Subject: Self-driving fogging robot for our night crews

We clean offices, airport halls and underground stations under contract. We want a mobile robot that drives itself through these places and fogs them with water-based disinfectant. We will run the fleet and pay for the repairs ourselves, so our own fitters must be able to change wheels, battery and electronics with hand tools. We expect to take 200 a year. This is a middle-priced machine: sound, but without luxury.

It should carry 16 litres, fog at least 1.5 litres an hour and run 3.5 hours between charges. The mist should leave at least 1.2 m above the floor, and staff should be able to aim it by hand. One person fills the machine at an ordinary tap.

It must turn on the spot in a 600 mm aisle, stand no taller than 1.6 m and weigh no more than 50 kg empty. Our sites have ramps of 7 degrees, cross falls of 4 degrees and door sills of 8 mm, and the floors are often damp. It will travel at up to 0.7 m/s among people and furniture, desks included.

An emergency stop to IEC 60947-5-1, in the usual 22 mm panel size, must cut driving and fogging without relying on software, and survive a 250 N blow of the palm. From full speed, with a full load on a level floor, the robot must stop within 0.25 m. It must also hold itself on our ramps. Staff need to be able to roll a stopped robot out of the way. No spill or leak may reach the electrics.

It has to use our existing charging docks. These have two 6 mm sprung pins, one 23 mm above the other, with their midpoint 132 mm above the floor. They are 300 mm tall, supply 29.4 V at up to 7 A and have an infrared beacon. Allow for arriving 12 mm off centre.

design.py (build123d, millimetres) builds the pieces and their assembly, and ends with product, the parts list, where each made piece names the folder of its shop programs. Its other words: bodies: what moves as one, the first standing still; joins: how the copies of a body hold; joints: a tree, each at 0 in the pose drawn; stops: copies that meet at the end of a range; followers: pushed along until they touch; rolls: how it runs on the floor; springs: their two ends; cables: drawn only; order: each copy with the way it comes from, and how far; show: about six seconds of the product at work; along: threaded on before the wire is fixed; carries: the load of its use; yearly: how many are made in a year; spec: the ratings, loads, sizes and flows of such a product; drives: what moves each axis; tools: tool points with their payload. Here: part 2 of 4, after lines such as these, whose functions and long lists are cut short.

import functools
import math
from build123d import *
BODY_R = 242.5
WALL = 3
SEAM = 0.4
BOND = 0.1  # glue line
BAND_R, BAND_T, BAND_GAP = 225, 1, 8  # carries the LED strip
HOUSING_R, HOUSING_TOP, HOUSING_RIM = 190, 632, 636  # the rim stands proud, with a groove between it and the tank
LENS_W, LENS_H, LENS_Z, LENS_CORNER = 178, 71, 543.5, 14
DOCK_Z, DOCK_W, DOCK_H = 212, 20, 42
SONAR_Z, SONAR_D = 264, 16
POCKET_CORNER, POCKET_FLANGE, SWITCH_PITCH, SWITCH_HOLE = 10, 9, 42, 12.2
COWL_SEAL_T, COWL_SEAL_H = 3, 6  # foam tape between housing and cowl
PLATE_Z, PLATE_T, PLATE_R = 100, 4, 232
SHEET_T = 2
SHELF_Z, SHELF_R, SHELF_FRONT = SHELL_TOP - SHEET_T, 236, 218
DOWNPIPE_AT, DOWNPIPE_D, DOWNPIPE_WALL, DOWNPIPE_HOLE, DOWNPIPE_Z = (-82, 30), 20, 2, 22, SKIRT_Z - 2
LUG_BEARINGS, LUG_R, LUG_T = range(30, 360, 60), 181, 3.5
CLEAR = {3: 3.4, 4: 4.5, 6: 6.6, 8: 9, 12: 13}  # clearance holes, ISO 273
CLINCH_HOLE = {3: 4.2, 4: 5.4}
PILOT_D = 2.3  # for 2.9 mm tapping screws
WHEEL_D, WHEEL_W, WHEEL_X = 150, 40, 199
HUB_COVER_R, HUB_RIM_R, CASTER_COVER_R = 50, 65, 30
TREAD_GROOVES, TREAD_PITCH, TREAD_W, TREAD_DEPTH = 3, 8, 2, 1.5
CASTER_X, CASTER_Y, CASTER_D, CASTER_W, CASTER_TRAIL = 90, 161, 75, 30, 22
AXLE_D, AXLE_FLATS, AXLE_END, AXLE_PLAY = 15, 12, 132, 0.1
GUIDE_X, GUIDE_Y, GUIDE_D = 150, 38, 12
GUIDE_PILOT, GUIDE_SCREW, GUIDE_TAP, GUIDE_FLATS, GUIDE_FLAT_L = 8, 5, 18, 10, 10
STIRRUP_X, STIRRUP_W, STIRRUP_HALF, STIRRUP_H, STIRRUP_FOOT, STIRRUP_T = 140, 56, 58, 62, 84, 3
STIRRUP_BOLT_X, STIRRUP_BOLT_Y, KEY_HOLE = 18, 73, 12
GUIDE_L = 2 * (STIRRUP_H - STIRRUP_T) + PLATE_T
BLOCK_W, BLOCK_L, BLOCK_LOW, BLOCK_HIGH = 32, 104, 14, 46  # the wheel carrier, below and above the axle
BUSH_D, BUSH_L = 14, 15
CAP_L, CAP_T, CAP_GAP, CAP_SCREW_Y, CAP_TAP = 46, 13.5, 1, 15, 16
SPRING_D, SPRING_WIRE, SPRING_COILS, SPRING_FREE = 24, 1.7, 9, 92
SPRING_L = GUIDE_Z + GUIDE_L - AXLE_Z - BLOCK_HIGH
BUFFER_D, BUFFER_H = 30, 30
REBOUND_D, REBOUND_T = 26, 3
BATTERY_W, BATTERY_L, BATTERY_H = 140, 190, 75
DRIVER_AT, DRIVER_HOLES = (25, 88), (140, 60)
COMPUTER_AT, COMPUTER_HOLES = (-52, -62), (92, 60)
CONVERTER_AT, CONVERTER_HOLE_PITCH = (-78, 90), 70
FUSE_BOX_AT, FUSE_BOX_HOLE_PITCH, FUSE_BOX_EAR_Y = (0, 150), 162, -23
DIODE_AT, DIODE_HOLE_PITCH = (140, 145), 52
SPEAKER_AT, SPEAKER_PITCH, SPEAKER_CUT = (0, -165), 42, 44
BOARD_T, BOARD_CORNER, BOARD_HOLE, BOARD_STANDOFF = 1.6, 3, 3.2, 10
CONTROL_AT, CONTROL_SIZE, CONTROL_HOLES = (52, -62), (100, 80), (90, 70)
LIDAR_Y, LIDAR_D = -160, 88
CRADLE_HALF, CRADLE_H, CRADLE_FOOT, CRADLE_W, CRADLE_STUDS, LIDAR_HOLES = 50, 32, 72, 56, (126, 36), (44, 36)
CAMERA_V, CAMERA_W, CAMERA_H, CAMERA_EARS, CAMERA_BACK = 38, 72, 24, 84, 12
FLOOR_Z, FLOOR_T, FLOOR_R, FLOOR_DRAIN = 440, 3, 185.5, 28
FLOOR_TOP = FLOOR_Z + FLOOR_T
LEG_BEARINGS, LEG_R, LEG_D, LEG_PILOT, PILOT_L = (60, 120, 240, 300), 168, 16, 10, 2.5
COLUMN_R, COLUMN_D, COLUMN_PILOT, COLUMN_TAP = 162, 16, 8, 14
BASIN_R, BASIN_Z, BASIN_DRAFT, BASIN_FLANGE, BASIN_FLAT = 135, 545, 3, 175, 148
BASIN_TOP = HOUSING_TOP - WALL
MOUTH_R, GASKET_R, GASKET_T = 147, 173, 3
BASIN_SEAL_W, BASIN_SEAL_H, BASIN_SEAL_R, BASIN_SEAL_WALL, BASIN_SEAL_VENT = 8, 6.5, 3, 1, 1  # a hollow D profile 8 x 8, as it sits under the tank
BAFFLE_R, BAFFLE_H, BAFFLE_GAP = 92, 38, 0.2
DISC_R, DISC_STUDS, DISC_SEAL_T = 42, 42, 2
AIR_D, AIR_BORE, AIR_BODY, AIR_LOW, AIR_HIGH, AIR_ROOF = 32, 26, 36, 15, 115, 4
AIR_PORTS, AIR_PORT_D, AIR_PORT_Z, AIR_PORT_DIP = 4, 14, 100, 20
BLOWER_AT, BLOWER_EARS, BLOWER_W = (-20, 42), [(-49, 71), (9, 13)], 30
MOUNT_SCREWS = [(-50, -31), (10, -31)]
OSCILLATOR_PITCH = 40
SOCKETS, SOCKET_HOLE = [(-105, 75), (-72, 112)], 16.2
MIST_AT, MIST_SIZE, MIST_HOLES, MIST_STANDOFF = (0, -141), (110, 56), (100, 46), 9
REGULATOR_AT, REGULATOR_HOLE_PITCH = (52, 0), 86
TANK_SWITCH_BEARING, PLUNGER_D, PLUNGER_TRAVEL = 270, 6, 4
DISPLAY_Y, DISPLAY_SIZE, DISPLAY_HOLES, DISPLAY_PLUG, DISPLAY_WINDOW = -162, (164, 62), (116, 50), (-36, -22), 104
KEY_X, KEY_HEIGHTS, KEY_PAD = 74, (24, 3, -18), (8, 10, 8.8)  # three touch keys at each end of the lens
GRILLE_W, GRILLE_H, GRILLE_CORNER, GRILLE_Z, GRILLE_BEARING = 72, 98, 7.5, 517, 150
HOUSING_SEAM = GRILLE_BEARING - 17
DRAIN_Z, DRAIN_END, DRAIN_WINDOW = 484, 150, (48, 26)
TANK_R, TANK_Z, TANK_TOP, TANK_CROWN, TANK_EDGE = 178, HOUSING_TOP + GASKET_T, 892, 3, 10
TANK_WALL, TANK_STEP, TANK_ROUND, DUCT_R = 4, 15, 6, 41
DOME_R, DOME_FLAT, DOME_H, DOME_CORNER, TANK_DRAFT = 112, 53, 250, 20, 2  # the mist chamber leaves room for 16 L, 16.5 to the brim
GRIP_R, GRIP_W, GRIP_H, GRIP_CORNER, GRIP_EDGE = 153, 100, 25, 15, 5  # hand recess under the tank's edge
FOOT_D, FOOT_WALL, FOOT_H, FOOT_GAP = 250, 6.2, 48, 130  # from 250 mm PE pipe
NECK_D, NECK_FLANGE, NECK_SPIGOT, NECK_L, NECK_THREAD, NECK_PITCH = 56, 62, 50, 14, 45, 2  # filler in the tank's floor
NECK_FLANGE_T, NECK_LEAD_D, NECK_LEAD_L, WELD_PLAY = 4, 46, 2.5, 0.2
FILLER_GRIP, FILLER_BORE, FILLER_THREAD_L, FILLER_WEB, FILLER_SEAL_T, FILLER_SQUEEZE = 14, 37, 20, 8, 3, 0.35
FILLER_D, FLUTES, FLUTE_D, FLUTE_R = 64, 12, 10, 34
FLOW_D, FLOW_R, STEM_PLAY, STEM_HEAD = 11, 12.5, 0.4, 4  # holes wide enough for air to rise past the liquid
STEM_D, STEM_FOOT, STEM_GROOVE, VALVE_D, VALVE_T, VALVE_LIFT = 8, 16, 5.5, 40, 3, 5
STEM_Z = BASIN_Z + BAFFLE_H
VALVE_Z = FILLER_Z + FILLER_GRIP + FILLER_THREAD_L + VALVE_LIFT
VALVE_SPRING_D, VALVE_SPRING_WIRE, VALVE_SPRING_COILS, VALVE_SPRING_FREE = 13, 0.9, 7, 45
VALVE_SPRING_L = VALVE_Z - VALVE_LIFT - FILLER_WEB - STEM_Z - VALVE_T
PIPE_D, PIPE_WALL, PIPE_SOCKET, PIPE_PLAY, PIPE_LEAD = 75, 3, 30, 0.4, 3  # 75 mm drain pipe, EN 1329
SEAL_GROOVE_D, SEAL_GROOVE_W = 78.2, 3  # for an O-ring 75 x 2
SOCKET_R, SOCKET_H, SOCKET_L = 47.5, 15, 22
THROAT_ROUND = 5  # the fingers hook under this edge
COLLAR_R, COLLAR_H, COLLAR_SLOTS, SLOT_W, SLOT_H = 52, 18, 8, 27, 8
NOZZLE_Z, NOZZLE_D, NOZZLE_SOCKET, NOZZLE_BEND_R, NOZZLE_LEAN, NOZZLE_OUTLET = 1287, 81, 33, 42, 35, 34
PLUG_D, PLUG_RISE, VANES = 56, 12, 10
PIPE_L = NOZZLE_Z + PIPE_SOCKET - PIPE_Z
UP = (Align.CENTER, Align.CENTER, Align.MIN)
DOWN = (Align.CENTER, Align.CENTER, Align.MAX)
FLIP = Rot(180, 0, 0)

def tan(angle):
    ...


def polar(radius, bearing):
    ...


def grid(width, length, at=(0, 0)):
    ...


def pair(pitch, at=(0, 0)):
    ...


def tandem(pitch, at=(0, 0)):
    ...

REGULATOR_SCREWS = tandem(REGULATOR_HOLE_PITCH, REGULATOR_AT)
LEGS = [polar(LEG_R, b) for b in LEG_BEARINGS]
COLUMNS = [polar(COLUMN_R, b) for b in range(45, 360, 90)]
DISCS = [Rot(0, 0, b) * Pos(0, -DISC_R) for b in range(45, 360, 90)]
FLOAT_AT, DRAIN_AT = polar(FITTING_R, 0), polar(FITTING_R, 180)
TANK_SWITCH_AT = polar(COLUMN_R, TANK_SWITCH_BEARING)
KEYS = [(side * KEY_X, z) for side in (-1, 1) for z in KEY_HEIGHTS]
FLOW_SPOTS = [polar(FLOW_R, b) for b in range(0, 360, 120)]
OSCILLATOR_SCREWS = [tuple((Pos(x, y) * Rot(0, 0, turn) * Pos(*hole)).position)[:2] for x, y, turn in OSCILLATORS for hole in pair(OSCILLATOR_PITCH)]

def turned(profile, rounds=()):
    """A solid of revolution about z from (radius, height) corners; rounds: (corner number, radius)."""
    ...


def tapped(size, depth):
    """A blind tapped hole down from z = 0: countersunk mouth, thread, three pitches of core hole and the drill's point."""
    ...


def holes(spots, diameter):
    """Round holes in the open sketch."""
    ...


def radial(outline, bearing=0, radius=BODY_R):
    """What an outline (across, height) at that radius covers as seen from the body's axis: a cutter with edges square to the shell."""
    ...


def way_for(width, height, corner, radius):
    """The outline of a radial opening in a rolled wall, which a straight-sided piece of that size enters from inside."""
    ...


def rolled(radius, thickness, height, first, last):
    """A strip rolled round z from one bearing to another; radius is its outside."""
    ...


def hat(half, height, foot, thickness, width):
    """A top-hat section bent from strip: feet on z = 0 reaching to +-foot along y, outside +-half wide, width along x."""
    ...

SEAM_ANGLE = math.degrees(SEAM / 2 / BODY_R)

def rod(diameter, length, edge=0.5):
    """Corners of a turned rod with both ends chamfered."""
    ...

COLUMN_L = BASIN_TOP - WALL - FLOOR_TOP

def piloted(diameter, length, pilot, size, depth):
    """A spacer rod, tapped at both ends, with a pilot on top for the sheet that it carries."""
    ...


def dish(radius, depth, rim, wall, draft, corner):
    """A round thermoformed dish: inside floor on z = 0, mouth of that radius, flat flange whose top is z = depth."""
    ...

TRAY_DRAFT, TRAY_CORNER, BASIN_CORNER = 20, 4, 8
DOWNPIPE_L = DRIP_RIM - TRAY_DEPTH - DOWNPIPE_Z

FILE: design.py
def make_downpipe():
    """Leads 3 L/min from the drip tray past the electrics to the floor; the basin's open drain gives 1.1."""
    return ring(DOWNPIPE_D, DOWNPIPE_D - 2 * DOWNPIPE_WALL, DOWNPIPE_L)


# ---------------------------------------------------------------- suspension

POST_SEATS = tandem(2 * GUIDE_Y, (GUIDE_X - STIRRUP_X, 0))


def make_stirrup():
    with BuildPart() as stirrup:
        add(hat(STIRRUP_HALF, STIRRUP_H, STIRRUP_FOOT, STIRRUP_T, STIRRUP_W))
        with Locations(*grid(2 * STIRRUP_BOLT_X, 2 * STIRRUP_BOLT_Y)):
            Cylinder(CLEAR[6] / 2, STIRRUP_H, align=UP, mode=Mode.SUBTRACT)
        with Locations(*POST_SEATS):  # H7, reamed after bending, with the carrier's pitch to 0.02
            Cylinder(GUIDE_PILOT / 2, STIRRUP_H, align=UP, mode=Mode.SUBTRACT)
        with Locations((GUIDE_X - STIRRUP_X, 0)):
            Cylinder(CLEAR[8] / 2, STIRRUP_H, align=UP, mode=Mode.SUBTRACT)
        with Locations(*[(-STIRRUP_BOLT_X, s * GUIDE_Y) for s in (-1, 1)]):
            Cylinder(CLEAR[4] / 2, STIRRUP_H, align=UP, mode=Mode.SUBTRACT)
        with Locations(*[(GUIDE_X - STIRRUP_X, s * CAP_SCREW_Y) for s in (-1, 1)]):  # the heads of the axle cap's screws dip into these at full droop, and come out through them
            Cylinder(KEY_HOLE / 2, STIRRUP_H, align=UP, mode=Mode.SUBTRACT)
    return stirrup.part


GUIDE_PLAY, PILOT_PLAY = 0.1, 0.02


def make_guide_post():
    """A pilot at each end locates it in a stirrup; a spanner holds it by the flats, which lie above the bushes' travel."""
    pilot, top = (GUIDE_PILOT - PILOT_PLAY) / 2, GUIDE_L + PILOT_L
    with BuildPart() as post:
        add(turned(rod(GUIDE_D - GUIDE_PLAY, GUIDE_L)))
        with Locations((0, 0, -PILOT_L)):
            add(turned(rod(2 * pilot, top + PILOT_L)))
        with Locations(*[(x, 0, GUIDE_L) for x, _ in pair(GUIDE_FLATS + GUIDE_D)]):
            Box(GUIDE_D, GUIDE_D, GUIDE_FLAT_L, align=DOWN, mode=Mode.SUBTRACT)
        with Locations(Pos(0, 0, top), Pos(0, 0, -PILOT_L) * FLIP):
            add(tapped(GUIDE_SCREW, GUIDE_TAP), mode=Mode.SUBTRACT)
    return post.part


CAP_ROOM = 1


def make_wheel_carrier():
    """The axle runs along x through its origin."""
    with BuildPart() as carrier:
        with Locations((0, 0, -BLOCK_LOW)):
            Box(BLOCK_W, BLOCK_L, BLOCK_LOW + BLOCK_HIGH, align=UP)
        with Locations((0, 0, CAP_GAP / 2)):
            Box(BLOCK_W, CAP_L + 2 * CAP_ROOM, 2 * BLOCK_LOW, align=DOWN, mode=Mode.SUBTRACT)
        Box(BLOCK_W, AXLE_D + AXLE_PLAY, AXLE_FLATS, mode=Mode.SUBTRACT)
        with Locations((0, -GUIDE_Y), (0, GUIDE_Y)):
            Cylinder(BUSH_D / 2, 4 * BLOCK_HIGH, mode=Mode.SUBTRACT)  # H7 for the bushes
        chamfer(carrier.edges().filter_by(GeomType.CIRCLE), 0.5)
        with Locations(*[Pos(0, s * CAP_SCREW_Y, CAP_GAP / 2) * FLIP for s in (-1, 1)]):
            add(tapped(6, CAP_TAP), mode=Mode.SUBTRACT)
    return carrier.part


def make_axle_cap():
    with BuildPart() as cap:
        with Locations((0, 0, -CAP_GAP / 2)):
            Box(BLOCK_W, CAP_L, CAP_T, align=DOWN)
        Box(BLOCK_W, AXLE_D + AXLE_PLAY, AXLE_FLATS, mode=Mode.SUBTRACT)
        with Locations((0, -CAP_SCREW_Y), (0, CAP_SCREW_Y)):
            Cylinder(CLEAR[6] / 2, 4 * CAP_T, mode=Mode.SUBTRACT)
    return cap.part


def ring(outside, inside, height):
    with BuildPart() as part:
        with BuildSketch():
            Circle(outside / 2)
            Circle(inside / 2, mode=Mode.SUBTRACT)
        extrude(amount=height)
    return part.part


def make_suspension_spring():
    return ring(SPRING_D, SPRING_D - 2 * SPRING_WIRE, SPRING_L)


def make_rebound_washer():
    return ring(REBOUND_D, GUIDE_D - 0.6, REBOUND_T)  # stretched over the post


# ---------------------------------------------------------------- atomizer

def lens_outline(grow):
    with BuildSketch() as outline:
        RectangleRounded(2 * HOUSING_R * math.tan(math.asin(LENS_W / 2 / HOUSING_R)) + 2 * grow, LENS_H + 2 * grow, LENS_CORNER + grow)
    return outline.face()


def make_housing():
    """An upright rolled sleeve; z = 0 is its lower edge. Its ends meet beside the grille, and are bonded to that piece's strap."""
    with BuildPart() as housing:
        add(rolled(HOUSING_R, WALL, HOUSING_RIM - FLOOR_Z, HOUSING_SEAM + SEAM_ANGLE, HOUSING_SEAM + 360 - SEAM_ANGLE))
        with Locations((0, 0, LENS_Z - FLOOR_Z)):
            add(radial(lens_outline(SEAM), 0, HOUSING_R), mode=Mode.SUBTRACT)
        with Locations((0, 0, GRILLE_Z - FLOOR_Z)):
            add(radial(way_for(GRILLE_W, GRILLE_H, GRILLE_CORNER, HOUSING_R), GRILLE_BEARING, HOUSING_R), mode=Mode.SUBTRACT)
    return housing.part


def make_housing_top():
    """Flat sheet, cemented into the sleeve: its thickness sets the basin seal's squeeze and the valve's lift."""
    with BuildPart() as top:
        with BuildSketch():
            Circle(HOUSING_R - WALL - BOND)
            holes([(0, 0)], 2 * MOUTH_R)
            holes(COLUMNS, CLEAR[4])
            holes([TANK_SWITCH_AT], 19)  # clears the tank switch's nut
        extrude(amount=WALL)
    return top.part


def make_cowl_seal():
    """Squeezed a third by the cowl's edge: what runs down the housing stays on the cowl and leaves over its low front."""
    return ring(2 * (HOUSING_R + COWL_SEAL_T), 2 * HOUSING_R, COWL_SEAL_H)


def make_display_lens():
    """Its origin is the middle of its front."""
    with BuildPart() as lens:
        with Locations((0, HOUSING_R, -LENS_H)):
            add(rolled(HOUSING_R, WALL, 2 * LENS_H, -35, 35))
        with Locations((0, HOUSING_R, 0)):
            add(radial(lens_outline(0), 0, HOUSING_R), mode=Mode.INTERSECT)
    return lens.part


def housing_patch(width, height, inset, thickness):
    """A piece of the housing's curve, inset from its outside and centred on the front."""
    with BuildPart() as patch:
        with Locations((0, 0, -height)):
            add(rolled(HOUSING_R - inset, thickness, 2 * height, -45, 45))
        with BuildSketch(Plane.XZ):
            RectangleRounded(width, height, GRILLE_CORNER)
        extrude(amount=BODY_R, mode=Mode.INTERSECT)
    return patch.part


def make_display_frame():
    face = -DISPLAY_Y + BOARD_T
    with BuildPart() as frame:
        add(housing_patch(LENS_W + 20, LENS_H + 20, WALL + BOND, 2.5))
        with BuildSketch(Plane.XZ):
            RectangleRounded(DISPLAY_WINDOW, DISPLAY_SIZE[1] - 4, 4)
            with Locations(*KEYS):
                RectangleRounded(KEY_PAD[0] + 3, KEY_PAD[1] + 3, 2)
        extrude(amount=BODY_R, mode=Mode.SUBTRACT)
        with BuildPart():
            with BuildSketch(Plane.XZ.offset(face)):
                with Locations(*grid(*DISPLAY_HOLES)):
                    Circle(3.5)
            extrude(amount=20)
            Cylinder(HOUSING_R - WALL - 1, LENS_H, mode=Mode.INTERSECT)
        with BuildSketch(Plane.XZ.offset(face)):
            with Locations(*grid(*DISPLAY_HOLES)):
                Circle(PILOT_D / 2)
        extrude(amount=8.6, mode=Mode.SUBTRACT)
    return frame.part


def make_air_grille():
    with BuildPart() as grille:
        add(housing_patch(GRILLE_W + 16, GRILLE_H + 16, WALL + BOND, 2))
        with Locations(Pos(0, 0, (FLOOR_TOP + BASIN_TOP) / 2 - GRILLE_Z) * Rot(0, 0, HOUSING_SEAM - GRILLE_BEARING)):  # strap behind the housing's seam
            add(housing_patch(30, BASIN_TOP - FLOOR_TOP - 6, WALL + BOND, 2))
        add(housing_patch(GRILLE_W, GRILLE_H, 0, WALL + 1))
        with BuildSketch(Plane.XZ):
            with Locations((0, 14)):
                with GridLocations(21, 7, 3, 9):
                    SlotOverall(18, 4)
            with Locations((0, DRAIN_Z - GRILLE_Z)):  # two fingers pull the stopcock and its hose out through this
                RectangleRounded(*DRAIN_WINDOW, 6)
        extrude(amount=BODY_R, mode=Mode.SUBTRACT)
    return grille.part


SLEEVE_R, SLEEVE_BORE, SLEEVE_L, SLEEVE_SCREW_PITCH = 136, 12, 12, 20
SLEEVE = Rot(0, 0, GRILLE_BEARING) * Pos(0, -SLEEVE_R, FLOOR_TOP)
SLEEVE_SCREWS = [tuple((SLEEVE * Pos(*spot)).position)[:2] for spot in pair(SLEEVE_SCREW_PITCH)]


def make_hose_guide():
    """The drain hose slides in its eye, and the stopcock's clip stops against it."""
    height, eye = DRAIN_Z - FLOOR_TOP, SLEEVE_BORE / 2
    with BuildPart() as guide:
        with BuildSketch():
            SlotCenterToCenter(SLEEVE_SCREW_PITCH, 8)
        extrude(amount=10)
        Box(4, SLEEVE_L, height, align=UP)
        with Locations(Pos(0, 0, height) * Rot(90, 0, 0)):
            Cylinder(eye + WALL, SLEEVE_L)
            add(turned([(0, -SLEEVE_L / 2), (eye + 1.5, -SLEEVE_L / 2), (eye, 3 - SLEEVE_L / 2), (eye, SLEEVE_L / 2 - 0.5), (eye + 0.5, SLEEVE_L / 2), (0, SLEEVE_L / 2)]), mode=Mode.SUBTRACT)
        with Locations(*pair(SLEEVE_SCREW_PITCH)):
            Cylinder(PILOT_D / 2, 8, align=UP, mode=Mode.SUBTRACT)
    return guide.part


def make_atomizer_floor():
    with BuildPart() as floor:
        with BuildSketch():
            Circle(FLOOR_R)
            holes(LEGS, LEG_PILOT + SEAM)
            holes(COLUMNS, CLEAR[4])
            holes(SOCKETS, SOCKET_HOLE)
            holes(OSCILLATOR_SCREWS + SLEEVE_SCREWS, CLEAR[3])
            holes(grid(*MIST_HOLES, MIST_AT), CLINCH_HOLE[3])
            holes(MOUNT_SCREWS + REGULATOR_SCREWS, CLINCH_HOLE[4])
            holes([(0, 0)], FLOOR_DRAIN)  # a leak runs through to the drip tray
        extrude(amount=FLOOR_T)
    return floor.part


def make_floor_seal():
    """A rubber channel on the floor's edge, squeezed by the housing: it gives the floor a rim."""
    back, lip, wall = FLOOR_R + 1.8, FLOOR_R - 5, 1.5
    return turned([(lip, -wall), (back, -wall), (back, FLOOR_T + wall), (lip, FLOOR_T + wall), (lip, FLOOR_T), (FLOOR_R, FLOOR_T), (FLOOR_R, 0), (lip, 0)], [(1, 1), (2, 1)])


def make_column():
    return piloted(COLUMN_D, COLUMN_L, COLUMN_PILOT, 4, COLUMN_TAP)


DISC_LEAD_HOLE, FITTING_HOLE, COLUMN_HOLE = 9, 10.5, 8.5
DISC_SPOTS = [tuple(disc.position)[:2] for disc in DISCS]
DISC_STUD_SPOTS = [tuple((disc * Pos(*stud)).position)[:2] for disc in DISCS for stud in pair(DISC_STUDS)]
BASIN_HOLES = {CLEAR[4]: DISC_STUD_SPOTS, COLUMN_HOLE: COLUMNS, DISC_LEAD_HOLE: DISC_SPOTS, FITTING_HOLE: [FLOAT_AT, DRAIN_AT], SWITCH_HOLE: [TANK_SWITCH_AT], AIR_D: [(0, 0)]}


def basin_outline():
    with BuildSketch() as outline:
        Circle(BASIN_FLANGE)
        Rectangle(4 * BASIN_FLANGE, 2 * BASIN_FLAT, mode=Mode.INTERSECT)
    return outline.sketch


def make_basin():
    with BuildPart() as basin:
        add(dish(BASIN_R, BASIN_TOP - BASIN_Z, BASIN_FLANGE + 5, WALL, BASIN_DRAFT, BASIN_CORNER))
        extrude(basin_outline(), amount=BASIN_FLANGE, both=True, mode=Mode.INTERSECT)
        for diameter, spots in BASIN_HOLES.items():
            with Locations(*spots):
                Cylinder(diameter / 2, 2 * BASIN_FLANGE, mode=Mode.SUBTRACT)
    return basin.part


def make_slosh_baffle():
    """Calms the pool over the discs; the tank's valve stem lands on its top edge, whichever way the tank is turned."""
    with BuildPart() as baffle:
        add(rolled(BAFFLE_R + WALL / 2, WALL, BAFFLE_H, BAFFLE_GAP / 2, 360 - BAFFLE_GAP / 2))
        with BuildSketch() as notch:
            RectangleRounded(16, 14, 3)
        for bearing in range(30, 360, 60):
            add(radial(notch.face(), bearing, BAFFLE_R), mode=Mode.SUBTRACT)
    return baffle.part


AIR_WAYS = [Rot(0, 0, k * 360 / AIR_PORTS) * Pos(0, -AIR_BODY / 2, AIR_PORT_Z) * Rot(90 + AIR_PORT_DIP, 0, 0) for k in range(AIR_PORTS)]


def make_air_riser():
    """Closed on top, with ports that blow down onto the pool. They lie 50 mm above it, which only a tilt of 20 degrees reaches."""
    spigot, bore, body = (AIR_D - WELD_PLAY) / 2, AIR_BORE / 2, AIR_BODY / 2
    with BuildPart() as riser:
        add(turned([(bore, -AIR_LOW), (spigot - 1, -AIR_LOW), (spigot, 1 - AIR_LOW), (spigot, 0), (body, 0), (body, AIR_HIGH - 2), (body - 2, AIR_HIGH), (0, AIR_HIGH), (0, AIR_HIGH - AIR_ROOF), (bore, AIR_HIGH - AIR_ROOF)]))
        with Locations(*AIR_WAYS):
            Cylinder(AIR_PORT_D / 2, AIR_BORE, mode=Mode.SUBTRACT)
    return riser.part


BLOWER_TOP, HOOD_W = 80, 38


def make_blower_mount():
    """Stands under the air riser, whose axis is z; the blower's outlet meets its hood."""
    socket, back = BASIN_Z - AIR_LOW - FLOOR_TOP - 0.5, BLOWER_W / 2
    with BuildPart() as mount:
        with Locations((BLOWER_AT[0], -back, 0)):
            Box(76, WALL, BLOWER_TOP + 4, align=(Align.CENTER, Align.MAX, Align.MIN))
            Box(76, 23, LUG_T, align=(Align.CENTER, Align.MAX, Align.MIN))
        with BuildSketch(Plane.YZ.offset(BLOWER_AT[0])):
            Polygon((-back, LUG_T), (-back, 60), (-back - 22, LUG_T), align=None)
        extrude(amount=WALL / 2, both=True)
        with Locations((0, 0, BLOWER_TOP + 0.2)):
            Box(HOOD_W, HOOD_W, 5, align=UP)
            Cylinder(HOOD_W / 2 - 0.3, 16, align=UP)
            Cylinder(AIR_BORE / 2, 16, align=UP, mode=Mode.SUBTRACT)
        with Locations((0, 0, socket)):
            add(turned([(0, 0), (AIR_D / 2 + 0.3, 0), (AIR_D / 2 + 0.3, 8.5), (AIR_D / 2 + 1.8, 10.5), (0, 10.5)]), mode=Mode.SUBTRACT)
        with Locations(*[Pos(x, -back, z) * Rot(90, 0, 0) for x, z in BLOWER_EARS]):
            Cylinder(4, 10, align=UP)
            Cylinder(PILOT_D / 2, 8, align=UP, mode=Mode.SUBTRACT)
        with Locations(*MOUNT_SCREWS):
            Cylinder(CLEAR[4] / 2, 2 * LUG_T, mode=Mode.SUBTRACT)
    return mount.part


def make_tank_gasket():
    with BuildPart() as gasket:
        add(ring(2 * GASKET_R, 2 * MOUTH_R + 2, GASKET_T))
        with Locations(*COLUMNS, TANK_SWITCH_AT):
            Cylinder(5, GASKET_T, align=UP, mode=Mode.SUBTRACT)
    return gasket.part


def make_basin_seal():
    """A hollow sponge profile on the basin's lip, so soft that the empty tank squeezes it by a quarter: it keeps the mist from the boards."""
    with BuildPart() as seal:
        with BuildSketch(Plane.XZ) as section:
            with Locations((MOUTH_R, 0)):
                Rectangle(BASIN_SEAL_W, BASIN_SEAL_H, align=(Align.MAX, Align.MIN))
            fillet(section.vertices().group_by(Axis.Y)[-1], BASIN_SEAL_R)
            offset(amount=-BASIN_SEAL_WALL, mode=Mode.SUBTRACT)
        revolve(axis=Axis.Z)
        with Locations(Pos(MOUTH_R, 0, WALL + BASIN_SEAL_VENT) * Rot(0, 90, 0)):  # the hollow breathes on the dry side
            Cylinder(BASIN_SEAL_VENT / 2, BASIN_SEAL_W, mode=Mode.SUBTRACT)
    return seal.part


def board(size, pitch):
    with BuildPart() as part:
        with BuildSketch():
            RectangleRounded(*size, BOARD_CORNER)
            holes(grid(*pitch), BOARD_HOLE)
        extrude(amount=BOARD_T)
    return part.part


def make_control_board():
    return board(CONTROL_SIZE, CONTROL_HOLES)


def make_mist_board():
    return board(MIST_SIZE, MIST_HOLES)


def make_display_board():
    return board(DISPLAY_SIZE, DISPLAY_HOLES)


# ---------------------------------------------------------------- tank, pipe and nozzle

def tank_hollow(plan, z, height, inset):
    """A drafted core of the tank's mould that rises from a face at z, grown by the inset."""
    with BuildPart() as core:
        with BuildSketch(Plane.XY.offset(z - 1)):
            add(plan)
            if inset:
                offset(amount=inset)
        extrude(amount=height + 1 + inset, taper=TANK_DRAFT)
        fillet(core.faces().sort_by(Axis.Z)[-1].edges(), TANK_ROUND + inset)
    return core.part


@functools.cache
def tank_body(inset):
    """The tank's outside, or with an inset the room in it."""
    height, spigot = TANK_TOP - TANK_Z, BASIN_R - 2
    corners = [(DUCT_R, height), (SOCKET_R + 12, height), (TANK_R, height - TANK_CROWN), (TANK_R, 0), (spigot, 0), (spigot - 2, -TANK_STEP), (DUCT_R + 5, -TANK_STEP)]
    with BuildSketch() as dome:
        Circle(DOME_R)
        split(bisect_by=Plane.YZ.offset(DOME_FLAT), keep=Keep.BOTTOM)
        fillet(dome.vertices().group_by(Axis.X)[-1], DOME_CORNER)
    with BuildSketch() as grip:
        with Locations((GRIP_R, 0)):
            RectangleRounded(GRIP_W, GRIP_W, GRIP_CORNER, align=(Align.MIN, Align.CENTER))
    with BuildPart() as body:
        with BuildSketch(Plane.XZ) as section:
            Polygon(*corners[::-1], align=None)
            for corner, radius in zip(corners, (4.5, 400, TANK_EDGE, TANK_ROUND, 3, TANK_ROUND)):
                fillet(section.vertices().sort_by_distance((*corner, 0))[0], radius)
            if inset:
                offset(amount=-inset)
        revolve(axis=Axis.Z)
        add(tank_hollow(dome.sketch, -TANK_STEP, DOME_H, inset), mode=Mode.SUBTRACT)
        fillet(body.edges(Select.NEW), TANK_ROUND - inset)
        add(tank_hollow(grip.sketch, 0, GRIP_H, inset), mode=Mode.SUBTRACT)
        fillet(body.edges(Select.NEW), GRIP_EDGE - inset)
    return body.part


def make_tank():
    with BuildPart() as tank:
        add(tank_body(0))
        add(tank_body(TANK_WALL), mode=Mode.SUBTRACT)
        with Locations((BAFFLE_R, 0, -TANK_STEP)):
            Cylinder(NECK_SPIGOT / 2, 4 * TANK_WALL, mode=Mode.SUBTRACT)
    return tank.part


def make_tank_foot():
    """Off the robot the tank stands on it, with the shut valve 6 mm clear of the floor. Its gap leaves room for the hand on the cap."""
    with BuildPart() as foot:
        add(ring(FOOT_D, FOOT_D - 2 * FOOT_WALL, FOOT_H))
        Box(FOOT_D, FOOT_GAP, FOOT_H, align=(Align.MIN, Align.CENTER, Align.MIN), mode=Mode.SUBTRACT)
    return foot.part


def make_filler_neck():
    neck, flange, spigot, thread = NECK_D / 2, NECK_FLANGE / 2, (NECK_SPIGOT - WELD_PLAY) / 2, NECK_THREAD / 2
    top = NECK_L + TANK_WALL
    with BuildPart() as part:
        add(turned([(thread, NECK_LEAD_L), (NECK_LEAD_D / 2, NECK_LEAD_L - 0.5), (NECK_LEAD_D / 2, 0), (neck, 0), (neck, NECK_L - NECK_FLANGE_T), (flange, NECK_L - NECK_FLANGE_T), (flange, NECK_L), (spigot, NECK_L), (spigot, top - 0.5), (spigot - 0.5, top), (thread, top)]))
    return part.part


FILLER_RELIEF, FILLER_LEAD = 3, 1.3 * tan(30)


def make_filler_cap():
    grip, thread, top = FILLER_D / 2, NECK_THREAD / 2, FILLER_GRIP + FILLER_THREAD_L
    with BuildPart() as cap:
        add(turned([(FILLER_BORE / 2, 0), (grip - 1, 0), (grip, 1), (grip, FILLER_GRIP), (thread - 1.5, FILLER_GRIP), (thread - 1.5, FILLER_GRIP + FILLER_RELIEF), (thread, FILLER_GRIP + FILLER_RELIEF),
                    (thread, top - FILLER_LEAD), (thread - 1.3, top), (0, top), (0, top - FILLER_WEB), (FILLER_BORE / 2, top - FILLER_WEB)]))
        Cylinder((STEM_D + STEM_PLAY) / 2, top, align=UP, mode=Mode.SUBTRACT)
        with Locations(*FLOW_SPOTS):
            Cylinder(FLOW_D / 2, top, align=UP, mode=Mode.SUBTRACT)
        with PolarLocations(FLUTE_R, FLUTES):  # grip for a wet hand
            Cylinder(FLUTE_D / 2, FILLER_GRIP, align=UP, mode=Mode.SUBTRACT)
    return cap.part


def make_filler_seal():
    return ring(NECK_D - 1, NECK_THREAD - 2.5, FILLER_SEAL_T)


def make_valve_stem():
    stem, foot, groove, seat = STEM_D / 2, STEM_FOOT / 2, STEM_GROOVE / 2, VALVE_Z - STEM_Z
    with BuildPart() as part:
        add(turned([(0, 0), (foot, 0), (foot, VALVE_T), (stem, VALVE_T), (stem, seat), (groove, seat), (groove, seat + VALVE_T), (stem, seat + VALVE_T), (stem, seat + VALVE_T + 1), (groove, seat + VALVE_T + STEM_HEAD), (0, seat + VALVE_T + STEM_HEAD)]))
    return part.part


def make_valve_disc():
    return ring(VALVE_D, STEM_GROOVE, VALVE_T)


def make_valve_spring():
    return ring(VALVE_SPRING_D, VALVE_SPRING_D - 2 * VALVE_SPRING_WIRE, VALVE_SPRING_L)


SEAL_DEPTH, CATCH_H, CATCH, BEAD = 8, 6, 1, 3  # O-rings below a socket's mouth; the collar's catch, which lies above the socket's weld bead

def make_pipe_socket():
    """Welded into the tank's duct; its black rim shows through the collar's slots.
    With the pipe out its throat is the hand hold over the tank's centre of mass, while the other hand steadies the tank in its recess."""
    bore, spigot, groove, stop = (PIPE_D + PIPE_PLAY) / 2, DUCT_R - WELD_PLAY / 2, SEAL_GROOVE_D / 2, SOCKET_H - PIPE_SOCKET
    low, high = SOCKET_H - SEAL_DEPTH - SEAL_GROOVE_W / 2, SOCKET_H - SEAL_DEPTH + SEAL_GROOVE_W / 2
    with BuildPart() as socket:
        add(turned([(PIPE_D / 2 - WALL, -SOCKET_L), (spigot - 1, -SOCKET_L), (spigot, 1 - SOCKET_L), (spigot, 0), (SOCKET_R - CATCH, 0), (SOCKET_R - CATCH, CATCH_H), (SOCKET_R, CATCH_H),
                    (SOCKET_R, SOCKET_H - 3), (SOCKET_R - CATCH, SOCKET_H), (bore + 1, SOCKET_H), (bore, SOCKET_H - 2), (bore, high), (groove, high), (groove, low), (bore, low), (bore, stop), (PIPE_D / 2 - WALL, stop)], [(0, THROAT_ROUND)]))
    return socket.part


def make_collar():
    """The catch's lead-in clears the weld bead and ends below the slots, whose sills keep a square edge."""
    inside = SOCKET_R + 0.5
    with BuildPart() as collar:
        add(turned([(COLLAR_R, 0), (COLLAR_R, COLLAR_H), (PIPE_D / 2 + SEAM, COLLAR_H), (PIPE_D / 2 + SEAM, SOCKET_H + 0.5), (inside, SOCKET_H + 0.5),
                    (inside, CATCH_H), (inside - CATCH, CATCH_H), (inside - CATCH, BEAD), (inside + BEAD - CATCH, 0)], [(1, 4)]))
        for k in range(COLLAR_SLOTS):
            with BuildSketch(Plane.XZ.rotated((0, 0, k * 360 / COLLAR_SLOTS)).offset(PIPE_D / 2 + 2)):
                with Locations((0, COLLAR_H / 2 - 0.5)):
                    RectangleRounded(SLOT_W, SLOT_H, 3)
            extrude(amount=COLLAR_R / 2, mode=Mode.SUBTRACT)
    return collar.part


def make_mist_pipe():
    outside, inside = PIPE_D / 2, PIPE_D / 2 - PIPE_WALL
    with BuildPart() as pipe:
        add(turned([(inside, 0), (outside - 1, 0), (outside, PIPE_LEAD), (outside, PIPE_L - PIPE_LEAD), (outside - 1, PIPE_L), (inside, PIPE_L)]))
    return pipe.part


OUTLET = Pos(0, -NOZZLE_BEND_R, NOZZLE_SOCKET) * Rot(NOZZLE_LEAN, 0, 0) * Pos(0, NOZZLE_BEND_R, 0)  # where the elbow ends


def make_nozzle():
    outside, bore, groove, way = NOZZLE_D / 2, (PIPE_D + PIPE_PLAY) / 2, SEAL_GROOVE_D / 2, PIPE_D / 2 - PIPE_WALL
    low, high, plug, top = SEAL_DEPTH - SEAL_GROOVE_W / 2, SEAL_DEPTH + SEAL_GROOVE_W / 2, PLUG_D / 2, NOZZLE_OUTLET + PLUG_RISE
    with BuildPart() as nozzle:
        add(turned([(bore + 1, 0), (outside, 0), (outside, NOZZLE_SOCKET), (way, NOZZLE_SOCKET), (way, PIPE_SOCKET), (bore, PIPE_SOCKET), (bore, high), (groove, high), (groove, low), (bore, low), (bore, 2)], [(2, 1)]))
        with BuildSketch(Plane.XY.offset(NOZZLE_SOCKET)):
            Circle(outside - 2)
            Circle(way, mode=Mode.SUBTRACT)
        revolve(axis=Axis((0, -NOZZLE_BEND_R, NOZZLE_SOCKET), (1, 0, 0)), revolution_arc=NOZZLE_LEAN)
        with Locations(OUTLET):
            add(turned([(way, 0), (outside, 0), (outside, NOZZLE_OUTLET), (outside - 2, NOZZLE_OUTLET), (outside - 2, 6)], [(1, 1)]))
            add(turned([(plug - 6, NOZZLE_OUTLET - 18), (plug, top - 2), (plug - 2, top), (0, top + 1), (0, top - 1.5), (plug - 3, top - 2.5), (plug - 8, NOZZLE_OUTLET - 18)]))  # spreader
        for k in range(VANES):
            with BuildSketch(Plane(OUTLET * Rot(0, 0, k * 360 / VANES) * Rot(90, 0, 0))):
                Polygon((plug - 6, NOZZLE_OUTLET - 15), (outside - 1, NOZZLE_OUTLET - 15), (outside - 1, NOZZLE_OUTLET - 1), (plug + 3, top - 3), (plug - 1, top - 2.2), align=None)
            extrude(amount=1.75, both=True)
    return nozzle.part


# ---------------------------------------------------------------- bought units, insides

PLUG_H = 9


def plug(spots, size=(12, 8, PLUG_H)):
    """Keyed, latched plugs in their sockets, standing on the given spots of the open part."""
    with Locations(*spots):
        Box(*size, align=UP)
        with Locations((0, size[1] / 2, 3)):
            Box(4, 3, size[2] - 4, align=UP)


def make_hub_stator():
    """Axle, lead way and toothed stack of the hub motor. Its axis is z, and the axle points to -z."""
    end, clamp = AXLE_END - WHEEL_X, GUIDE_X + BLOCK_W / 2 - WHEEL_X
    with BuildPart() as stator:
        r = AXLE_D / 2
        add(turned([(0, end), (r - 1, end), (r, end + 1), (r, clamp), (r + 2, clamp), (r + 2, -20), (r, -20), (r, -10), (10, -10), (10, -9), (39, -9), (39, -13), (54, -13), (54, 13), (39, 13), (39, -6), (10, -6), (10, 7), (r, 7), (r, 16), (0, 16)]))
        with PolarLocations(49, 27):
            Box(12, 4, 30, mode=Mode.SUBTRACT)
        with Locations(*[(x, 0, clamp) for x, _ in pair(AXLE_FLATS + 6)]):
            Box(6, AXLE_D + 5, 40, align=DOWN, mode=Mode.SUBTRACT)
        Cylinder(4, -end, align=DOWN, mode=Mode.SUBTRACT)
    return stator.part


def make_hub_rotor():
    with BuildPart() as rotor:
        add(turned([(16, -19), (62, -19), (62, 15), (HUB_RIM_R, 15), (HUB_RIM_R, 17), (HUB_COVER_R, 20), (HUB_COVER_R, 16), (58, 16), (58, -16), (20, -16), (20, -10), (16, -10)]))
    return rotor.part


def make_hub_cover():
    return turned([(0, 19.5), (0, 17), (16, 17), (16, 7), (20, 7), (20, 16), (HUB_COVER_R, 16), (HUB_COVER_R, 19.5)])


def make_hub_magnets():
    with BuildPart() as magnets:
        with Locations((0, 0, -13)):
            add(ring(116, 109.2, 26))
        with PolarLocations(55, 30):
            Box(4, 1.5, 30, mode=Mode.SUBTRACT)
    return magnets.part


def make_hub_tyre():
    r, half = WHEEL_D / 2, WHEEL_W / 2
    with BuildPart() as tyre:
        add(turned([(53.5, -half), (r, -half), (r, half), (HUB_RIM_R, half), (HUB_RIM_R, 15), (62, 15), (62, 1 - half), (53.5, 1 - half)], [(1, 9), (2, 9)]))
        with Locations(*[(0, 0, (k - (TREAD_GROOVES - 1) / 2) * TREAD_PITCH - TREAD_W / 2) for k in range(TREAD_GROOVES)]):
            add(ring(WHEEL_D + 2, WHEEL_D - 2 * TREAD_DEPTH, TREAD_W), mode=Mode.SUBTRACT)
    return tyre.part


def make_hub_brake():
    """Magnet, springs, armature and counter plate on the stator's web. Without current the springs clamp the disc."""
    return turned([(21, -6), (38.5, -6), (38.5, 15), (25, 15), (25, 13), (36, 13), (36, 10), (21, 10)])


def make_hub_brake_disc():
    """Lined on both faces; it is splined onto the cover's hub."""
    return turned([(20, 10.2), (35.5, 10.2), (35.5, 12.8), (24, 12.8), (24, 16), (20, 16)])


def make_hub_encoder_reader():
    with BuildPart() as reader:
        with Locations((26, 0, -9)):
            Box(10, 18, 3, align=DOWN)
    return reader.part


CASTER_AXLE = (CASTER_TRAIL, 0, CASTER_D / 2 - PLATE_Z)


def make_caster_head():
    return turned([(0, 25), (5, 25), (6, 24), (6, 0), (22, 0), (22, -5), (6, -5), (6, -7.9), (8.5, -7.9), (8.5, -9.9), (0, -9.9)], [(5, 2)])


def make_caster_fork():
    top, sheet, hub = -5.2, 2.5, CASTER_W + 6
    with BuildPart() as fork:
        with BuildSketch(Plane.XY.offset(top)):
            Circle(22)
            Rectangle(40, hub + 2 * sheet)
            Circle(6.1, mode=Mode.SUBTRACT)
        extrude(amount=-sheet)
        for side in (-1, 1):
            with BuildSketch(Plane.XZ.offset(side * (hub + sheet) / 2)) as leg:
                Polygon((-20, top), (-8, -42), (CASTER_TRAIL - 6, CASTER_AXLE[2] - 10), (CASTER_TRAIL + 10, CASTER_AXLE[2] - 10), (CASTER_TRAIL + 10, CASTER_AXLE[2] + 10), (20, top), align=None)
                fillet(leg.vertices().sort_by(Axis.Y)[:4], 9)
            extrude(amount=sheet / 2, both=True)
            with BuildSketch(Plane.XZ.offset(side * (hub / 2 + sheet))):  # the axle's bolt head and nut
                with Locations((CASTER_AXLE[0], CASTER_AXLE[2])):
                    RegularPolygon(7.5, 6)
            extrude(amount=side * 6.5)
        with Locations(Location(CASTER_AXLE, (90, 0, 0))):
            Cylinder(4, hub)
    return fork.part


def make_caster_wheel():
    """A crowned tread between two flat side covers, with a groove round each."""
    r, half, hub, cover = CASTER_D / 2, CASTER_W / 2, CASTER_W / 2 + 2.8, CASTER_COVER_R
    side = [(r, half - 1), (cover + 1, half - 1), (cover + 1, half - 2.5), (cover, half - 2.5), (cover, half), (9, half), (9, hub), (4.1, hub)]
    return turned([(x, -z) for x, z in side[::-1]] + side, [(3, 1), (7, 6), (8, 6), (12, 1)])


def make_bush():
    return turned([(GUIDE_D / 2, 1), (10, 1), (10, 0), (BUSH_D / 2, 0), (BUSH_D / 2, 1.8 - BUSH_L), (BUSH_D / 2 - 0.5, 1 - BUSH_L), (GUIDE_D / 2, 1 - BUSH_L)])


def make_buffer():
    return turned([(0, 20), (3, 20), (4, 19), (4, 0), (BUFFER_D / 2, 0), (BUFFER_D / 2, -BUFFER_H), (0, -BUFFER_H)], [(5, 3)])


BATTERY_PLUG = Pos(0, BATTERY_L / 2, 59) * Rot(-90, 0, 0)


def make_battery():
    with BuildPart() as battery:
        Box(BATTERY_W, BATTERY_L, BATTERY_H, align=UP)
        fillet(battery.edges(), 3)
        plug([BATTERY_PLUG], (20, 10, PLUG_H))
    return battery.part


FUSE_BOX_H = 24
FUSE_BOX_PLUGS = {name: (x, 30) for name, x in zip(("mist", "logic", "coils", "sense", "battery", "driver", "charge", "switch", "diode"), range(-64, 65, 16))}
RELAY_SPOTS = [(x, -24) for x in range(-58, 59, 29)]  # the last takes the precharge resistor
FUSE_SPOTS = [(x, 7) for x in range(-56, 57, 16)]
BLADE_GRIP = 0.04  # the spring contacts close on the blades


def make_fuse_box():
    with BuildPart() as box:
        with BuildSketch():
            with Locations((0, FUSE_BOX_EAR_Y)):
                SlotOverall(FUSE_BOX_HOLE_PITCH + 12, 16)
            holes(pair(FUSE_BOX_HOLE_PITCH, (0, FUSE_BOX_EAR_Y)), CLEAR[4])
        extrude(amount=4)
        Box(148, 80, FUSE_BOX_H, align=UP)
        plug([(x, y, FUSE_BOX_H) for x, y in FUSE_BOX_PLUGS.values()])
        with Locations(*[(x, y, FUSE_BOX_H) for x, y in FUSE_SPOTS]):
            Box(1 - BLADE_GRIP, 15, 6.5, align=DOWN, mode=Mode.SUBTRACT)
        with Locations(*[(x + dx, y, FUSE_BOX_H) for x, y in RELAY_SPOTS for dx in (-8, 8)]):
            Box(1 - BLADE_GRIP, 6.4, 11, align=DOWN, mode=Mode.SUBTRACT)
    return box.part


def make_relay():
    with BuildPart() as relay:
        Box(28, 28, 26, align=UP)
        fillet(relay.edges().filter_by(Axis.Z), 2)
        with Locations(*pair(16)):
            Box(1, 6.4, 11, align=DOWN)
    return relay.part


def make_fuse():
    with BuildPart() as fuse:
        Box(5, 19, 12, align=UP)
        Box(1, 15, 6.5, align=DOWN)
    return fuse.part


SWITCH_PIVOT, SWITCH_THROW, SWITCH_BACK = 7.8, 26, 28


def make_switch_body():
    """z = 0 is the back of the panel, and the lever stands out along +z."""
    with BuildPart() as body:
        Box(29, 17.5, 20, align=DOWN)
        add(turned([(0, 0), (6, 0), (6, 11.2), (5.2, 12), (4.4, 12), (4.4, 3), (0, 3)]))
        with Locations(*[(x, 0, -20) for x, _ in pair(9.5)]):
            Box(0.8, 6.3, SWITCH_BACK - 20, align=DOWN)
    return body.part


def make_switch_lever():
    with BuildPart() as lever:
        Sphere(4.35)
        add(turned([(0, 0), (2, 0), (3, 21.5), (0, 21.5)], [(2, 2.5)]))
    return lever.part


DRIVER_H = 31
DRIVER_PLUGS = {"supply": (9, 34), "left": (52, 0), "right": (28, 0), "bus": (50, -36), "brakes": (52, 34)}


def make_driver():
    with BuildPart() as driver:
        with BuildSketch():
            RectangleRounded(150, 97, 3)
            holes(grid(*DRIVER_HOLES), CLEAR[3])
        extrude(amount=3)
        Box(128, 97, DRIVER_H, align=UP)
        with Locations((-22, 0, DRIVER_H)):
            with GridLocations(7, 0, 10, 1):
                Box(3, 40, 2, mode=Mode.SUBTRACT)
        plug([(x, y, DRIVER_H) for x, y in DRIVER_PLUGS.values()], (20, 10, PLUG_H))
    return driver.part


COMPUTER_W, COMPUTER_H = 82, 34
COMPUTER_PLUGS = {name: Pos(x, side * COMPUTER_W / 2, 14) * Rot(-90 * side, 0, 0)
                  for name, x, side in (("speaker", -30, -1), ("camera", -10, -1), ("lidar", 10, -1), ("control", 30, -1), ("antenna", -20, 1), ("supply", 10, 1))}


def make_computer():
    with BuildPart() as computer:
        with BuildSketch():
            RectangleRounded(100, COMPUTER_W, 3)
            holes(grid(*COMPUTER_HOLES), CLEAR[3])
        extrude(amount=3)
        Box(COMPUTER_W, COMPUTER_W, COMPUTER_H, align=UP)
        with Locations((0, 0, COMPUTER_H)):
            with GridLocations(6, 0, 13, 1):
                Box(3.5, COMPUTER_W, 8, align=DOWN, mode=Mode.SUBTRACT)
        plug(COMPUTER_PLUGS.values())
    return computer.part


CONVERTER_H, CONVERTER_PLUGS = 22, {"out": (-10, -18), "in": (10, -18)}
REGULATOR_H, REGULATOR_PLUGS = 32, {"out": (12, -28), "in": (12, 28)}
DIODE_H = 14


def potted(size, pitch, screw, plugs):
    """A potted module with an ear at each end, as thick as its screw, and its plugs on top."""
    with BuildPart() as module:
        with BuildSketch():
            SlotOverall(pitch + 12, 14, rotation=90)
            holes(tandem(pitch), CLEAR[screw])
        extrude(amount=screw)
        Box(*size, align=UP)
        plug([(x, y, size[2]) for x, y in plugs])
    return module.part


def make_converter():
    return potted((44, 58, CONVERTER_H), CONVERTER_HOLE_PITCH, 3, CONVERTER_PLUGS.values())


def make_mist_regulator():
    return potted((56, 74, REGULATOR_H), REGULATOR_HOLE_PITCH, 4, REGULATOR_PLUGS.values())


def make_charge_diode():
    return potted((30, 40, DIODE_H), DIODE_HOLE_PITCH, 4, [(0, 0)])


SPEAKER_H = 33


def make_speaker():
    """Fires down through the bottom plate."""
    with BuildPart() as speaker:
        with BuildSketch():
            RectangleRounded(52, 52, 5)
            holes(grid(SPEAKER_PITCH, SPEAKER_PITCH), CLEAR[3])
        extrude(amount=3)
        add(turned([(0, 3), (23.5, 3), (15, 19), (20, 19), (20, SPEAKER_H), (0, SPEAKER_H)]))
        plug([(0, 0, SPEAKER_H)])
        Cone(21, 7, 10, align=UP, mode=Mode.SUBTRACT)
    return speaker.part


LIDAR_Z = SHELF_Z - CRADLE_H + SHEET_T
LIDAR_BASE_H, LIDAR_PLUG = 35, Pos(0, 36, 14) * Rot(-90, 0, 0)


def make_lidar_base():
    with BuildPart() as base:
        add(turned([(0, 0), (38, 0), (38, LIDAR_BASE_H), (8, LIDAR_BASE_H), (8, LIDAR_BASE_H + 8), (10, LIDAR_BASE_H + 8), (10, LIDAR_BASE_H + 11), (0, LIDAR_BASE_H + 11)]))
        with Locations(*grid(*LIDAR_HOLES)):
            Cylinder(3 / 2, 8, align=UP, mode=Mode.SUBTRACT)
        plug([LIDAR_PLUG])
    return base.part


def make_lidar_head():
    with BuildPart() as head:
        add(turned([(8.05, 0.3), (LIDAR_D / 2, 0.3), (LIDAR_D / 2 - 2, 25), (0, 25), (0, 11.2), (10.2, 11.2), (10.2, 7.8), (8.05, 7.8)], [(2, 3)]))
        with Locations(*[Pos(x, 8 - LIDAR_D / 2, 13) * Rot(90, 0, 0) for x, _ in pair(26)]):  # laser and receiver
            Cylinder(6, 10, align=UP, mode=Mode.SUBTRACT)
    return head.part


CAMERA_FACE, CAMERA_PLUG = 9, Pos(-24, -CAMERA_H / 2, -6) * Rot(90, 0, 0)


def make_depth_camera():
    """z = 0 is the front of its ears; it looks along +z."""
    with BuildPart() as camera:
        with BuildSketch(Plane.XY.offset(CAMERA_FACE)):
            RectangleRounded(CAMERA_W, CAMERA_H, 6)
        extrude(amount=-20)
        with BuildSketch():
            SlotOverall(CAMERA_EARS + 10, 10)
            holes(pair(CAMERA_EARS), CLEAR[3])
        extrude(amount=-2)
        with Locations(*[(x, 0, CAMERA_FACE) for x in (-24, 0, 24)]):
            Cylinder(5, 2, mode=Mode.SUBTRACT)
        plug([CAMERA_PLUG])
    return camera.part


def shell_sensor(face, flange, depth):
    """A sensor that fills an opening of the rear shell and is bonded behind it; drawn at the front."""
    with BuildPart() as sensor:
        extrude(Plane.XZ.offset(BODY_R - depth) * face, amount=depth + 1)
        Cylinder(BODY_R, 200, mode=Mode.INTERSECT)
        half = math.degrees(flange[0] / 2 / BODY_R)
        with Locations((0, 0, -flange[1] / 2)):
            add(rolled(BODY_R - WALL - BOND, 2, flange[1], -half, half))
        plug([Pos(0, depth - BODY_R) * Rot(-90, 0, 0)], (10, 6, PLUG_H))
    return sensor.part


SENSOR_DEPTH = 18


def make_dock_receiver():
    with BuildSketch() as face:
        RectangleRounded(DOCK_W, DOCK_H, 4)
    return shell_sensor(face.sketch, (DOCK_W + 12, DOCK_H + 12), SENSOR_DEPTH)


def make_sonar():
    with BuildSketch() as face:
        Circle(SONAR_D / 2)
    return shell_sensor(face.sketch, (SONAR_D + 12, SONAR_D + 10), SENSOR_DEPTH)


def make_led_strip():
    return rolled(BAND_R + 2.5, 2.5, 10, BAND_GAP / 2, 360 - BAND_GAP / 2)


def make_antenna():
    return turned([(0, 0), (20, 0), (20, 12), (0, 12)], [(2, 5)])


def make_stop_body():
    with BuildPart() as body:
        add(turned([(0, -13), (11, -13), (11, 0), (14.75, 0), (14.75, 11), (9.15, 11), (9.15, 5), (0, 5)], [(4, 1.2)]))
    return body.part


def make_stop_head():
    return turned([(0, 10.2), (9, 10.2), (9, 20), (15, 20), (15, 39), (0, 39)], [(3, 1.5), (4, 3)])


def make_stop_nut():
    with BuildPart() as nut:
        with BuildSketch(Plane.XY.offset(-SHEET_T)):
            Circle(14.5)
            Circle(11, mode=Mode.SUBTRACT)
            with PolarLocations(14.5, 12):
                Circle(1.45, mode=Mode.SUBTRACT)
        extrude(amount=-6)
    return nut.part


def make_stop_contacts():
    with BuildPart() as contacts:
        with Locations((0, 0, -13)):
            Box(29.5, 29.5, 6, align=DOWN)
        with Locations(*[(x, 0, -19) for x, _ in pair(10)]):
            Box(9.7, 38, 28, align=DOWN)
    return contacts.part


def make_button_body():
    with BuildPart() as body:
        add(turned([(0, -30), (10, -30), (10, -16), (11, -16), (11, 0), (12.5, 0), (12.5, 1.4), (11.7, 2.2), (10.1, 2.2), (10.1, -3.3), (0, -3.3)]))
        with Locations((-5.5, 0, -30), (0, 0, -30), (5.5, 0, -30), (0, -5.5, -30), (0, 5.5, -30)):
            Box(0.5, 2.8, 7, align=DOWN)
    return body.part


def make_button_cap():
    return turned([(0, -0.3), (10, -0.3), (10, 2.5), (0, 2.5)], [(2, 0.8)])


def disc_outline():
    with BuildSketch() as outline:
        Circle(16)
        SlotCenterToCenter(DISC_STUDS, 12)
    return outline.sketch


def make_transducer():
    with BuildPart() as holder:
        extrude(disc_outline(), amount=8)
        with Locations((0, 0, 8)):
            Cylinder(10, 2, align=DOWN, mode=Mode.SUBTRACT)  # the piezo disc lies here
        with Locations(*pair(DISC_STUDS)):
            Cylinder(4 / 2, 13, align=DOWN)
        Cylinder(4, 9, align=DOWN)
    return holder.part


def make_transducer_seal():
    with BuildPart() as seal:
        with BuildSketch():
            add(disc_outline())
            holes(pair(DISC_STUDS), 4)
            holes([(0, 0)], 8)
        extrude(amount=DISC_SEAL_T)
    return seal.part


OSCILLATOR_H, OSCILLATOR_PLUG = 18, 13


def make_oscillator():
    with BuildPart() as unit:
        Box(60, 44, OSCILLATOR_H - 4, align=UP)  # heat sink
        with Locations((0, 0, 3)):
            with GridLocations(6, 0, 5, 1):
                Box(3.5, 44, 8, align=UP, mode=Mode.SUBTRACT)
        with Locations((0, 0, OSCILLATOR_H - 4)):
            Box(56, 40, 4, align=UP)
        with Locations((-8, 0, OSCILLATOR_H), (8, 0, OSCILLATOR_H)):
            Cylinder(5, 12, align=UP)
        plug([(0, y, OSCILLATOR_H) for y in (-OSCILLATOR_PLUG, OSCILLATOR_PLUG)], (10, 6, PLUG_H))
        with Locations(*pair(OSCILLATOR_PITCH)):
            Cylinder(3 / 2, 9, align=UP, mode=Mode.SUBTRACT)
    return unit.part


def make_blower_case():
    """Drawn flat: its back is z = 0, its wheel turns about z and it blows along +y."""
    outlet = (BLOWER_AT[0], BLOWER_TOP - BLOWER_AT[1])
    with BuildPart() as case:
        for inset, mode in ((0, Mode.ADD), (1.5, Mode.SUBTRACT)):
            with BuildSketch(Plane.XY.offset(inset)):
                Circle(36 - inset)
                with Locations((outlet[0], 0)):
                    Rectangle(BLOWER_W - 2 * inset, outlet[1] + inset, align=(Align.CENTER, Align.MIN))
            extrude(amount=BLOWER_W - 2 * inset, mode=mode)
        with Locations((0, 0, BLOWER_W)):
            Cylinder(23, 4, mode=Mode.SUBTRACT)
        with BuildSketch():
            for x, z in BLOWER_EARS:
                with Locations((BLOWER_AT[0] - x, z - BLOWER_AT[1])):
                    Circle(6.5)
                    Circle(CLEAR[3] / 2, mode=Mode.SUBTRACT)
        extrude(amount=3)
        add(turned([(0, 1), (11, 1), (11, 12), (2, 12), (2, 17), (3, 17), (3, 18), (0, 18)]))  # motor and shaft
    return case.part


def make_blower_wheel():
    with BuildPart() as wheel:
        add(turned([(11.5, 2.5), (29, 2.5), (29, 4), (14, 4), (14, 16.8), (2.05, 16.8), (2.05, 12.2), (11.5, 12.2)]))
        with Locations((0, 0, 4)):
            with PolarLocations(25, 20):
                Box(7, 1, 22, align=UP, rotation=(0, 0, 25))
    return wheel.part


HUMIDITY_H = 8


def make_humidity_sensor():
    with BuildPart() as sensor:
        Box(16, 26, HUMIDITY_H, align=UP)
        with Locations((0, 8, HUMIDITY_H)):
            with GridLocations(3, 0, 4, 1):
                Box(1.5, 7, 4, mode=Mode.SUBTRACT)
        plug([(0, -4, HUMIDITY_H)], (10, 6, PLUG_H))
    return sensor.part


PROBE_H, TANK_SWITCH_L = 8, 20


def make_leak_probe():
    """Its two electrodes hang 0.5 mm over the floor, beside the drain hole."""
    with BuildPart() as probe:
        Box(16, 24, PROBE_H, align=UP)
        with Locations((0, -9)):
            Box(16, 6, PROBE_H / 2, align=UP, mode=Mode.SUBTRACT)
        with Locations(*[(x, y, 0.5) for x, y in pair(8, (0, -9))]):
            Cylinder(1, PROBE_H / 2, align=UP)
        plug([(0, 0, PROBE_H)], (10, 6, PLUG_H))
    return probe.part


def make_tank_switch():
    """z = 0 is the back of the panel, and the plunger stands out along +z."""
    bore = PLUNGER_D / 2 + 0.05
    with BuildPart() as body:
        add(turned([(0, -TANK_SWITCH_L), (9, -TANK_SWITCH_L), (9, 0), (6, 0), (6, 6), (bore, 6), (bore, -10), (0, -10)]))
        plug([Pos(0, 0, -TANK_SWITCH_L) * FLIP], (10, 6, PLUG_H))
    return body.part


def make_tank_plunger():
    tip = 2 * WALL + GASKET_T
    return turned([(0, -8), (PLUNGER_D / 2, -8), (PLUNGER_D / 2, tip), (0, tip)], [(2, 2)])


def make_key_pad():
    """Carries a key's electrode from the board up to the curved lens, which squeezes it to a wedge."""
    with BuildPart() as pad:
        Box(*KEY_PAD[:2], 2 * KEY_PAD[2], align=UP)
        split(bisect_by=Plane((0, 0, KEY_PAD[2]), z_dir=(math.tan(math.asin(KEY_X / (HOUSING_R - WALL))), 0, 1)), keep=Keep.BOTTOM)
    return pad.part


FLOAT_LOW, FLOAT_H, FLOAT_TRAVEL, FITTING_L = 18, 14, 6, 14
DRAIN_BORE, BARB_L = 5, 14


def make_float_stem():
    top = FLOAT_LOW + FLOAT_H + FLOAT_TRAVEL
    return turned([(0, -FITTING_L), (5, -FITTING_L), (5, 0), (9, 0), (9, 5), (4, 5), (4, FLOAT_LOW - 2), (7, FLOAT_LOW - 2), (7, FLOAT_LOW), (4, FLOAT_LOW), (4, top), (7, top), (7, top + 2), (0, top + 2)])


def make_drain_fitting():
    bore, tip = DRAIN_BORE / 2, -FITTING_L - BARB_L
    return turned([(bore, tip), (3.8, tip), (4.5, tip + 4), (4.1, tip + 4), (4.1, -FITTING_L), (5, -FITTING_L), (5, 0), (9, 0), (9, 2), (bore, 2)])


HOSE_D, HOSE_BORE, HOSE_BEND, HOSE_CLIP = 11, 8, 33, 5
FITTING_Z = BASIN_Z + 1.2  # on its squeezed washer
HOSE_WAY = [(*DRAIN_AT, FITTING_Z - FITTING_L),  # its loop pays out 150 mm, to beyond the cowl's rim
            *[(*spot, DRAIN_Z) for spot in (DRAIN_AT, (-84, 62), (-72, 156), polar(100, GRILLE_BEARING), polar(DRAIN_END, GRILLE_BEARING))]]


def make_drain_hose():
    with BuildPart() as hose:
        with BuildLine() as way:
            FilletPolyline(*HOSE_WAY, radius=HOSE_BEND)
        with BuildSketch(Plane(HOSE_WAY[0])):
            Circle(HOSE_D / 2)
            Circle(HOSE_BORE / 2, mode=Mode.SUBTRACT)
        sweep(path=way.line)
    return hose.part


def make_hose_clip():
    with BuildPart() as clip:
        with BuildSketch():
            Circle(HOSE_D / 2 + 0.5)
            with Locations((HOSE_D / 2 + 1, 0)):
                Rectangle(4, 4)
            Circle(HOSE_D / 2 - 0.2, mode=Mode.SUBTRACT)
        extrude(amount=HOSE_CLIP)
    return clip.part


COCK_L, COCK_W, COCK_D = 20, 18, 10
COCK_SEAT = Pos(0, 0, COCK_L / 2) * Rot(0, 90, 0)


def make_stopcock_body():
    """z = 0 is the hose's end."""
    barb = [(0, -BARB_L), (3.8, -BARB_L), (4.5, 4 - BARB_L), (4.1, 4 - BARB_L), (4.1, 0), (6, 0)]
    with BuildPart() as body:
        add(turned(barb + [(r, COCK_L - z) for r, z in barb[::-1]]))
        with Locations(COCK_SEAT):
            Cylinder(COCK_D / 2 + 3, COCK_W)
            Cylinder(COCK_D / 2, COCK_W, mode=Mode.SUBTRACT)
        Cylinder(DRAIN_BORE / 2, 4 * COCK_L, mode=Mode.SUBTRACT)
    return body.part


def make_stopcock_key():
    r, half = COCK_D / 2 - 0.02, COCK_W / 2 + 0.05
    with BuildPart() as key:
        add(turned([(0, -half - 2), (r + 1, -half - 2), (r + 1, -half), (r, -half), (r, half), (r + 1, half), (r + 1, half + 2), (0, half + 2)]))
        with Locations((0, 0, half + 2)):
            Box(4, 22, 7, align=UP)
        Cylinder(DRAIN_BORE / 2, COCK_D, rotation=(90, 0, 0), mode=Mode.SUBTRACT)
    return key.part


def make_gx_socket():
    """z = 0 is the back of the panel, and the plug comes from +z."""
    with BuildPart() as socket:
        add(turned([(0, -7.5), (8, -7.5), (8, -2.5), (9.5, -2.5), (9.5, 0), (8, 0), (8, 11.5), (6.6, 11.5), (6.6, 1), (0, 1)]))
        with Locations((0, 6.2, 1)):
            Box(2, 1.6, 9, align=UP)  # key
    return socket.part


def make_socket_cap():
    """Pushed over the socket's thread, it keeps mist off the pins."""
    return turned([(8, 5.2), (9.5, 5.2), (9.5, 14), (0, 14), (0, 12), (8, 12)])
